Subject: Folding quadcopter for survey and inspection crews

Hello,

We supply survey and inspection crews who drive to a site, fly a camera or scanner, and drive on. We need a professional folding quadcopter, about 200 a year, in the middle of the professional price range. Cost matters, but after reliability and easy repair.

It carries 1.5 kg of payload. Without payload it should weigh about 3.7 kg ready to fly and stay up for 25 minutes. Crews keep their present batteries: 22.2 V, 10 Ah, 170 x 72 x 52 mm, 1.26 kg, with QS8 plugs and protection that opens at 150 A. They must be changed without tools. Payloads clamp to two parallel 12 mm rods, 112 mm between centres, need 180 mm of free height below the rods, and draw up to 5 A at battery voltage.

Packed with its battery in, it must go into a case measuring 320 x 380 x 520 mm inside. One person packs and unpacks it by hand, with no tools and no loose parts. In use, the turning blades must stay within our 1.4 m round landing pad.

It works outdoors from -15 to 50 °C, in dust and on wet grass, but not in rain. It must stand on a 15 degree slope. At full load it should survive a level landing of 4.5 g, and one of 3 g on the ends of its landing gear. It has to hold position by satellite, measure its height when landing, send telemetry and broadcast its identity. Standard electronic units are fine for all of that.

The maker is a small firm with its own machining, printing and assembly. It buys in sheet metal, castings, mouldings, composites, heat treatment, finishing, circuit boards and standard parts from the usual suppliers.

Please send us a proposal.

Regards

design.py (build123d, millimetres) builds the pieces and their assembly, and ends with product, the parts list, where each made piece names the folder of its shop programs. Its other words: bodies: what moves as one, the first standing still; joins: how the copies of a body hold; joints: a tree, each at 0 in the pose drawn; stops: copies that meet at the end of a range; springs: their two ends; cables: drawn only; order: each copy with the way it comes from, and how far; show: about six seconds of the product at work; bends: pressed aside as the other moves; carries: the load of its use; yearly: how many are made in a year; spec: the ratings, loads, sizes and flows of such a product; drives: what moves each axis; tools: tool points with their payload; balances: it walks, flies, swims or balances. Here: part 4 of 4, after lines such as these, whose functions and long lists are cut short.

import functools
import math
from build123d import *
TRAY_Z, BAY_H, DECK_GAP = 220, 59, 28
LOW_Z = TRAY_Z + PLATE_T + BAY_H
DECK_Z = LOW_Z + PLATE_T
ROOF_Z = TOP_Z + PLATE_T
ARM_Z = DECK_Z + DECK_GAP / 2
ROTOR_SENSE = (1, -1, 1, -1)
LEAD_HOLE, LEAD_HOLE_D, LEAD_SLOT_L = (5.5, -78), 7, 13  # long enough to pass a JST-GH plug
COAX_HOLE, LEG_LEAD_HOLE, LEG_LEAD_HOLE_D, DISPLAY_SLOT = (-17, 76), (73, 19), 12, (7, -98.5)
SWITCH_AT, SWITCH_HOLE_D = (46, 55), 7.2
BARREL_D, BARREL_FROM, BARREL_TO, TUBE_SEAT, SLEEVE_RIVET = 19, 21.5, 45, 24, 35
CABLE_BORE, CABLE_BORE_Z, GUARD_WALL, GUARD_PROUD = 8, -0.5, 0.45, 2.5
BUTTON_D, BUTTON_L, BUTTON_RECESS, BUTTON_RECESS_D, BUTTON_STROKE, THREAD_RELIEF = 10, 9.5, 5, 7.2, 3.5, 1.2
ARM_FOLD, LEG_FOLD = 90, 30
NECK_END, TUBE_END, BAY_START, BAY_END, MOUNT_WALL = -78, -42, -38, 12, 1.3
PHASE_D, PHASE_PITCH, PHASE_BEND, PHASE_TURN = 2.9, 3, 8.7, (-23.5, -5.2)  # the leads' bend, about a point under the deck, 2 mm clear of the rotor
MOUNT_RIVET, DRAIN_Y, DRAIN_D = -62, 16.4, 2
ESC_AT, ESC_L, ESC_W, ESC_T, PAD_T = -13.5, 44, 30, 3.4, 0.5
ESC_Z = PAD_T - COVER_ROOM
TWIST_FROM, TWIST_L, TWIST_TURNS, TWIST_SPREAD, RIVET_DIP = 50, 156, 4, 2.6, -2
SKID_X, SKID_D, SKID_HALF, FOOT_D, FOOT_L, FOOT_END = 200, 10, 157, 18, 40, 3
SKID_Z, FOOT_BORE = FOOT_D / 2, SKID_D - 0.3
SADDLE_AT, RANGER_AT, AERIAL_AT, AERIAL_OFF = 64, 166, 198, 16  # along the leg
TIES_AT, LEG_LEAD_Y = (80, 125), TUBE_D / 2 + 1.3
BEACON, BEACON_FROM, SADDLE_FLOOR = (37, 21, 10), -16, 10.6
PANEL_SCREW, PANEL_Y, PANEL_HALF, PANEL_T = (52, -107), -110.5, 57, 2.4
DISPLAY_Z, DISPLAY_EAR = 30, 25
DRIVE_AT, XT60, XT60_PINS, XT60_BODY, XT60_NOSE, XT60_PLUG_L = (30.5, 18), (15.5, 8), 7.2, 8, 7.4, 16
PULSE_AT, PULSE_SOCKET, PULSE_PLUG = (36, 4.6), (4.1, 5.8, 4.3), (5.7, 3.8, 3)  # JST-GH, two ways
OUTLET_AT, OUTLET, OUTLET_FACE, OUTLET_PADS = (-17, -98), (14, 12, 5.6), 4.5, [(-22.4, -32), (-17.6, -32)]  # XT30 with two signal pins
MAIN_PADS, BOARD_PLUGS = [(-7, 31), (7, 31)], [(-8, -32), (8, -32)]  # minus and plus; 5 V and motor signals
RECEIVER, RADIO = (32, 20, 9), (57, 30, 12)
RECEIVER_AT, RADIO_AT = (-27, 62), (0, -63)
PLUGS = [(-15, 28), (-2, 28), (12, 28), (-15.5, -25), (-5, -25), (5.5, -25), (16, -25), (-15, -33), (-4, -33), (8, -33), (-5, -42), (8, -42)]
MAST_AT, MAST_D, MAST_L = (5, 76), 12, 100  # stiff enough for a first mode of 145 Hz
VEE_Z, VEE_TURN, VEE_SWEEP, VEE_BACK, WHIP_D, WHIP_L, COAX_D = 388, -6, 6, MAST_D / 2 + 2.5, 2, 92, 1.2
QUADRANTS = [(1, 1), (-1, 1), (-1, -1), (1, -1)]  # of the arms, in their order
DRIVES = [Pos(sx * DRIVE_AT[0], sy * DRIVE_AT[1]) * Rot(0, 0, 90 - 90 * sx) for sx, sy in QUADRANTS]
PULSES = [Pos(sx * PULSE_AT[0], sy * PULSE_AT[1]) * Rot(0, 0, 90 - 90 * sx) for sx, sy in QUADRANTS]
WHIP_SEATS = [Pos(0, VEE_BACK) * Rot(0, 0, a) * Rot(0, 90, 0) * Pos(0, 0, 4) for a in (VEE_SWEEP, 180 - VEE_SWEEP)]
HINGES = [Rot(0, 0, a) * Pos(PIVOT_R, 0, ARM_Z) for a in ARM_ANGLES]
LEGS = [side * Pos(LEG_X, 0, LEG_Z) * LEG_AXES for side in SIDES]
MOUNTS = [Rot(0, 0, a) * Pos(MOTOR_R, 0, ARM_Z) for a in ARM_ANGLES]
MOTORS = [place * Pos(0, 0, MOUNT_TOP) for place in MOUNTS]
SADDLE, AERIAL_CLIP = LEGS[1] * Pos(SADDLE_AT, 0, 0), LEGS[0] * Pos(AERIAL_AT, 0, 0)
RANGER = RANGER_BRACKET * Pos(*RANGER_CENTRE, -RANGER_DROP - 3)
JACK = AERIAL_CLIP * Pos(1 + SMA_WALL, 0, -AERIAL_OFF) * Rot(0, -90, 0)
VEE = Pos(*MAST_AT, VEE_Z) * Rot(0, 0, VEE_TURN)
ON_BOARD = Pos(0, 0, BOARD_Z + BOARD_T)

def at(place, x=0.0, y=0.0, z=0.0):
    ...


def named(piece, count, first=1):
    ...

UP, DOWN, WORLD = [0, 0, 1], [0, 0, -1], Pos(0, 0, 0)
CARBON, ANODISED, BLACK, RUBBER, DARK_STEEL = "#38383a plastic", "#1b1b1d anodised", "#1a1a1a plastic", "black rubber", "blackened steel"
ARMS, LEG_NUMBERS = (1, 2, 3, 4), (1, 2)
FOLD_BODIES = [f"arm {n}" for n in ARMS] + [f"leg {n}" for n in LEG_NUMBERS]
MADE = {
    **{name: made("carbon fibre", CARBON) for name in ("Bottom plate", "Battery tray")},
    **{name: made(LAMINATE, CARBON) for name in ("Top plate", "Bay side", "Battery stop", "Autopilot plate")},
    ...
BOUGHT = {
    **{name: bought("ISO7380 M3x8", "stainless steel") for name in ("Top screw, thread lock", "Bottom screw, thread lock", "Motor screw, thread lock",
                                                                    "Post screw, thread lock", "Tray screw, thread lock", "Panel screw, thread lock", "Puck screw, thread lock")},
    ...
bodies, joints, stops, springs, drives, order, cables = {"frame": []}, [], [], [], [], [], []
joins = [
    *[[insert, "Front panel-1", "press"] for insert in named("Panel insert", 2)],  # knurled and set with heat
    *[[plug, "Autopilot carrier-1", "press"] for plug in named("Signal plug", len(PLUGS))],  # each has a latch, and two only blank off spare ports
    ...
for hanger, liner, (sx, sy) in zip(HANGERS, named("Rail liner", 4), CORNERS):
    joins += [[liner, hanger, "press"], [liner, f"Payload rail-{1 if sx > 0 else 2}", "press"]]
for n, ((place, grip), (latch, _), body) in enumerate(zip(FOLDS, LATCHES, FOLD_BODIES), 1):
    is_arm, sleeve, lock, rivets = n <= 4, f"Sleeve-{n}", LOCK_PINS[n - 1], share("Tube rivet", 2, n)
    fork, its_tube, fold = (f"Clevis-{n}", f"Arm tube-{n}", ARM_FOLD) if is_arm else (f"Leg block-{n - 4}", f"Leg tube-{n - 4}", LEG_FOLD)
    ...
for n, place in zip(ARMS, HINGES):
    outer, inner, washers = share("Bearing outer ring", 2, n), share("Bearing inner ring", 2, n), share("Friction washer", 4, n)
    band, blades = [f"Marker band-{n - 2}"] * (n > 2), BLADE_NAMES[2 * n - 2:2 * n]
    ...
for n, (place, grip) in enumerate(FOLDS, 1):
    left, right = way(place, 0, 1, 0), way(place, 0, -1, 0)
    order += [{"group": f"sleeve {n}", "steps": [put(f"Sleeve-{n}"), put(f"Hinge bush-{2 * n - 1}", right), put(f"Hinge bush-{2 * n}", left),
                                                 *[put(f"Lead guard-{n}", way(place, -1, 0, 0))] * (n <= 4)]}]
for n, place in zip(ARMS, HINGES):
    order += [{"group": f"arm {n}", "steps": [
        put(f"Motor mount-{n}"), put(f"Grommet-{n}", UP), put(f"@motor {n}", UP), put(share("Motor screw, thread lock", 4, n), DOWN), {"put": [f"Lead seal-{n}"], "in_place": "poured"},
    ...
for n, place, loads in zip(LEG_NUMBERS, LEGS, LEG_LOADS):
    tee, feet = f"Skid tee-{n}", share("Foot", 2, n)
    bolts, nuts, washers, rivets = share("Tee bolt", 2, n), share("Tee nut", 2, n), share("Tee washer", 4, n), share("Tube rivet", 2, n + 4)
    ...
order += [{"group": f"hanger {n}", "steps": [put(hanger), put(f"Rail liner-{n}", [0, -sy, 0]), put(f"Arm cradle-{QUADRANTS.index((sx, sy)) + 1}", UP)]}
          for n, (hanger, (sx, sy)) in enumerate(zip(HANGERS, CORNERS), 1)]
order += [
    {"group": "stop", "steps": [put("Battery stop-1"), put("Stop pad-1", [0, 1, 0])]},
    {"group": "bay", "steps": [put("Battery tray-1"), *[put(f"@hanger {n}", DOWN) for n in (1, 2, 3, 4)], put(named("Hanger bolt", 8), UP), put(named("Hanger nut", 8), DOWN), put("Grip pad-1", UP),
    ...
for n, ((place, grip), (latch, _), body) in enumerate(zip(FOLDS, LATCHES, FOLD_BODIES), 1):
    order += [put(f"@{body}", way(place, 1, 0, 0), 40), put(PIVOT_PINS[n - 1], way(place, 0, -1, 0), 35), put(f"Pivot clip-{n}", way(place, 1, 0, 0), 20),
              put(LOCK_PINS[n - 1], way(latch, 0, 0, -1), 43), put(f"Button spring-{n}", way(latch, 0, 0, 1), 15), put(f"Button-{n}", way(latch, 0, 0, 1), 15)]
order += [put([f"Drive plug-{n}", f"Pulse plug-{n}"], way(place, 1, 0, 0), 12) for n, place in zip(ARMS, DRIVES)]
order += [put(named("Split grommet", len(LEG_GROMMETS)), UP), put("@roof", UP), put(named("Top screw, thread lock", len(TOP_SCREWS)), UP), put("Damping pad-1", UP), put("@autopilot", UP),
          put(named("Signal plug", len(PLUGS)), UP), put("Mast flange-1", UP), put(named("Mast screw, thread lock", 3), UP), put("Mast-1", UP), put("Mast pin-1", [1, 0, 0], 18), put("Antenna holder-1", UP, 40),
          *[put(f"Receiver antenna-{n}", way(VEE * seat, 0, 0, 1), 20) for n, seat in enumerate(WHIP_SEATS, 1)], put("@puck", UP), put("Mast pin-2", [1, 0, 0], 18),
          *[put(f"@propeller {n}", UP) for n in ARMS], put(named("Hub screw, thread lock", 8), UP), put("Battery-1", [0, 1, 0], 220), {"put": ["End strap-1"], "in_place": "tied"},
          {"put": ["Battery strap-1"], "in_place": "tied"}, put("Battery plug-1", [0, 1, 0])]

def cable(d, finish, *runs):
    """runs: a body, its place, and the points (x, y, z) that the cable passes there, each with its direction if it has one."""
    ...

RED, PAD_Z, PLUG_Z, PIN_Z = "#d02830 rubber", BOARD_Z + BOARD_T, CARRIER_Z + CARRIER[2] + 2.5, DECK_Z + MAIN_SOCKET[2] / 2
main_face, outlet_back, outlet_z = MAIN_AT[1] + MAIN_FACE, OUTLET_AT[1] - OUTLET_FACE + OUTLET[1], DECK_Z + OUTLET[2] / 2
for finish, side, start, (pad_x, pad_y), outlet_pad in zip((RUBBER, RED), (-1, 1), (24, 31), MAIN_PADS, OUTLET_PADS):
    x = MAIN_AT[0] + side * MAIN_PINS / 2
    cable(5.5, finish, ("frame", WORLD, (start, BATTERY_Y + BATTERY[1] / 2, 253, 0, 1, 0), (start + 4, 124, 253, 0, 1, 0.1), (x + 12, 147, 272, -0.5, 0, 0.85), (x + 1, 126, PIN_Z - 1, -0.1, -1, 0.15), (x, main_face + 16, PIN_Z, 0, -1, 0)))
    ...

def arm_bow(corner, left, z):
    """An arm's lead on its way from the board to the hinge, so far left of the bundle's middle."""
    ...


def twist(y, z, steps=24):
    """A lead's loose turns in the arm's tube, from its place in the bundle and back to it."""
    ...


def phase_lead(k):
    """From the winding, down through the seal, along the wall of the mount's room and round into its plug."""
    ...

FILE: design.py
for n, corner, hinge, mount, drive, pulse in zip(ARMS, QUADRANTS, HINGES, MOUNTS, DRIVES, PULSES):
    plug_end, inward = XT60_BODY + XT60_PLUG_L, corner[0] * corner[1]
    leads = [(3.2, finish, 1.65 * side, -0.9, (drive, (plug_end, side * XT60_PINS / 2, XT60[1] / 2, 1, -0.1 * side, 0))) for finish, side in ((RED, 1), (RUBBER, -1))]
    leads += [(2.2, "white plastic", 0, 2, (pulse, (PULSE_PLUG[0] - 1, 0, PULSE_SOCKET[2] / 2, 1, 0, 0), (17, 2.5 * inward, 8, 1, 0.7 * inward, 0.6)))]
    for d, finish, y, lift, (socket_place, *start) in leads:
        z, is_pulse = CABLE_BORE_Z + lift, lift > 0
        cable(d, finish, ("frame", ON_BOARD * socket_place, *start), ("frame", WORLD, *arm_bow(corner, y, ARM_Z + z - 1)[is_pulse:]), ("frame", hinge, (-20, y, z, 1, 0, 0)),
              (f"arm {n}", hinge, (2, y, z, 1, 0, 0), (TUBE_SEAT, y, z, 1, 0, 0), (SLEEVE_RIVET, y, RIVET_DIP + lift, 1, 0, 0), *twist(y, lift)),
              (f"arm {n}", mount, (MOUNT_RIVET, y, RIVET_DIP + lift, 1, 0, 0), (TUBE_END - 8, y, RIVET_DIP + lift, 1, 0, 0), (-34.5, 2.2 * y, ESC_Z + ESC_T + d / 2, 1, 0.15 * y, -0.3 - 0.1 * is_pulse)))
    for k in range(3):
        cable(PHASE_D, RUBBER, (f"arm {n}", mount, *phase_lead(k)))


def into_plug(k, window):
    """From under the roof, up through a window beside the carrier and down into a plug."""
    (x, y), (wx, wy) = PLUGS[k], window
    return [(wx, wy, ROOF_Z - 1, 0, 0, 1), (wx, wy, PLUG_Z - 4, 0, 0, 1), ((wx + x) / 2, (wy + y) / 2 + math.copysign(3, y), PLUG_Z + 8, x - wx, y - wy, 0), (x, y, PLUG_Z, 0, 0, -1)]


def over_nose(k, x, y=LEAD_HOLE[1]):
    """From a plug, forward over the carrier's end and down through the roof."""
    px, py = PLUGS[k]
    return [(px, py, PLUG_Z, 0, 0, 1), (px, py - 10, PLUG_Z + 8, 0, -1, 0), ((px + x) / 2, -66, PLUG_Z - 4, 0, -0.6, -1), (x, y, ROOF_Z - 1, 0, 0, -1)]


cable(3, RUBBER, ("frame", WORLD, *over_nose(7, -LEAD_HOLE[0] - 1.6), (-7, -67, 301, 0, 1, 0), (BOARD_PLUGS[0][0], -42, 304, 0, 1, 0), (*BOARD_PLUGS[0], PAD_Z + 4, 0, 0, -1)))
cable(3, RUBBER, ("frame", WORLD, *over_nose(9, LEAD_HOLE[0] + 1.6), (7, -67, 301, 0, 1, 0), (BOARD_PLUGS[1][0], -42, 304, 0, 1, 0), (*BOARD_PLUGS[1], PAD_Z + 4, 0, 0, -1)))
cable(2.5, RUBBER, ("frame", WORLD, *over_nose(10, -LEAD_HOLE[0] + 1.6), (-3, -74, DECK_Z + RADIO[2], 0, 0.3, -1)))
cable(2.5, RUBBER, ("frame", WORLD, *over_nose(11, LEAD_HOLE[0] - 1.6), (5.5, -88, 297, 0.1, -1, -0.7), (*DISPLAY_SLOT, DECK_Z, 0, 0, -1), (DISPLAY_SLOT[0], PANEL_Y + PANEL_T + 5, TRAY_Z + DISPLAY_Z + 13, 0, -0.4, -1)))
cable(2, RUBBER, ("frame", WORLD, *over_nose(8, -LEAD_HOLE[0], LEAD_HOLE[1] + 4), (-9, -81, 297, -0.3, -0.6, -1), (OUTLET_AT[0] + 4.5, outlet_back, outlet_z, -0.1, -1, -0.2)))
cable(3.5, RUBBER, ("frame", WORLD, (25, 64, ROOF_Z + MAST_L, 0, 0, -1), (30, 48, 360, 0.1, -0.5, -1), (36, 18, ROOF_Z - 1, 0, 0, -1), (38, 1, 300, 0, -1, 0), *into_plug(6, (37, -17))))
cable(2.5, RUBBER, ("frame", WORLD, (RECEIVER_AT[0], RECEIVER_AT[1] - RECEIVER[1] / 2, DECK_Z + 5, 0, -1, 0.6), (-22, 38, 306, 0, -1, 0), (-33, 23, 305, -0.3, -1, 0), *into_plug(0, (-34, 14))))
cable(2.5, RUBBER, ("frame", WORLD, (*SWITCH_AT, ROOF_Z - 14, 0, 0, -1), (46, 46.5, 290.5, 0, -1, 0), (43, 33, 297, -0.3, -1, 0.6), (36, 20, 303, -0.5, -1, 0.4), *into_plug(2, (32, 12.5))))


def up_through(sx, sy):
    """From beside a leg's fork, through the bottom plate and over the arm's leads."""
    x, y = LEG_LEAD_HOLE
    return [(sx * (x + 3), sy * (y + 3), 250, -0.4 * sx, 0, 1), (sx * x, sy * y, LOW_Z + 1, 0, 0, 1), (sx * (x + 1), sy * (y - 5), 295, 0, -0.5 * sy, 1), (sx * (x - 10), sy * (y - 11), 305, -sx, 0, 0)]


cable(2.5, RUBBER, ("leg 1", RANGER, (-7.5, 0, -7, -1, 0, 0), (-21, -7, 8, -0.2, -0.4, 1)), ("leg 1", LEGS[0], (RANGER_AT, 11, 6, -1, 0, -0.4), *[(x, LEG_LEAD_Y, 0, -1, 0, 0) for x in (*TIES_AT[::-1], 54)]),
      ("frame", WORLD, *up_through(1, -1), (42, -10, 303.5, -1, -0.2, 0), *into_plug(5, (32, -12))))
cable(2.5, RUBBER, ("leg 2", SADDLE, (BEACON_FROM, 0, -SADDLE_FLOOR - 7.8, -1, 0, 0), (-30, -9, -18, -0.6, -1, 0.1), (-36, -19, -6, -0.3, -0.2, 1)),
      ("frame", WORLD, *up_through(-1, -1), (-44, -11, 303.5, 1, -0.2, 0), *into_plug(3, (-34, -14))))
cable(2, RUBBER, ("leg 1", JACK, (0, -7, -5, 0, -1, 0)), ("leg 1", LEGS[0], (197, -16, -13, -1, 0, 0.3), (166, -11.6, -3, -1, 0.1, 0.1), *[(x, -LEG_LEAD_Y, 0, -1, 0, 0) for x in (*TIES_AT[::-1], 54)]),
      ("frame", WORLD, *up_through(1, 1), (52, -6, 307, -0.2, -1, 0), (46, -36, 301, -0.2, -1, -0.4), (41, -54, 291, -0.5, -1, -0.4), (RADIO[0] / 2, RADIO_AT[1], DECK_Z + 5, -1, -0.2, 0)))
for side, seat in zip((1, -1), WHIP_SEATS):
    cable(COAX_D, RUBBER, ("frame", VEE * seat, (0, 0, 0, 0, 0, -1), (3.6, 0, -3.5, 1, 0, 0)),
          ("frame", WORLD, (MAST_AT[0] + side, MAST_AT[1] + VEE_BACK, 365, -0.1, 0, -1), (-10, 80 + side, 335, -0.35, -0.15, -1),
           (COAX_HOLE[0], COAX_HOLE[1] + side, ROOF_Z - 1, 0, 0, -1), (RECEIVER_AT[0] + 4 + 3 * side, RECEIVER_AT[1] + 5, DECK_Z + RECEIVER[2], 0, 0, -1)))

FOLDED_BLADES = {name: angle for joint in joints if joint["name"].endswith("fold") for name, angle in joint["after"].items() if name.startswith("blade")}
BUTTONS = [f"{body} button" for body in FOLD_BODIES]
FOLDED_ARMS, FOLDED_LEGS = {f"arm {n} fold": ARM_FOLD for n in ARMS}, {f"leg {n} fold": LEG_FOLD for n in LEG_NUMBERS}

product = {
    "name": "Folding carbon quadcopter drone",
    "yearly": 200,
    "pieces": {name: {"folder": name.lower().replace(" ", "_")} | piece for name, piece in MADE.items()} | BOUGHT,
    "bodies": bodies,
    "joins": joins,
    "joints": joints,
    "stops": stops,
    "springs": springs,
    "bends": [[f"Arm cradle-{n}", f"Arm tube-{n}"] for n in ARMS],
    "drives": drives,
    "tools": [{"on": "Battery tray-1", "at": [0, 0, TRAY_Z], "payload_kg": 1.5}],
    "carries": [{"on": named("Payload rail", 2), "newtons": 15}],
    "balances": True,
    "cables": cables,
    "order": order,
    "show": [{"move": {f"rotor {n}": 1800 * sense for n, sense in zip(ARMS, ROTOR_SENSE)}, "seconds": 2.5, "steady": True},
             {"move": FOLDED_BLADES | dict.fromkeys(BUTTONS, BUTTON_STROKE), "seconds": 0.8},
             {"move": FOLDED_LEGS | FOLDED_ARMS, "seconds": 1.3},
             {"move": dict.fromkeys(FOLDED_LEGS | FOLDED_ARMS, 0), "seconds": 1.3},
             {"move": dict.fromkeys([*FOLDED_BLADES, *BUTTONS], 0), "seconds": 0.8}],
    "spec": {"grams": 4160, "volts": 22.2, "watts": 570, "run_hours": 0.35, "use": "outdoor", "celsius": [-15, 50], "rpm": 3900,  # with the 10 Ah pack and no payload; rpm in loaded hover
             "loads": [{"on": "Motor mount-1", "newtons": 36, "way": UP, "at": at(MOTORS[0])},  # thrust at peak torque; the four arms are alike
                       {"on": "Skid-1", "newtons": 125, "way": UP, "at": [SKID_X, 0, SKID_Z]},  # a landing of 4.5 g at 5.66 kg, which it weighs as made with its payload
                       {"on": "Skid-2", "newtons": 83, "way": UP, "at": [-SKID_X, SKID_HALF - FOOT_L / 2, SKID_Z]}]},  # one of 3 g on the skids' ends
}
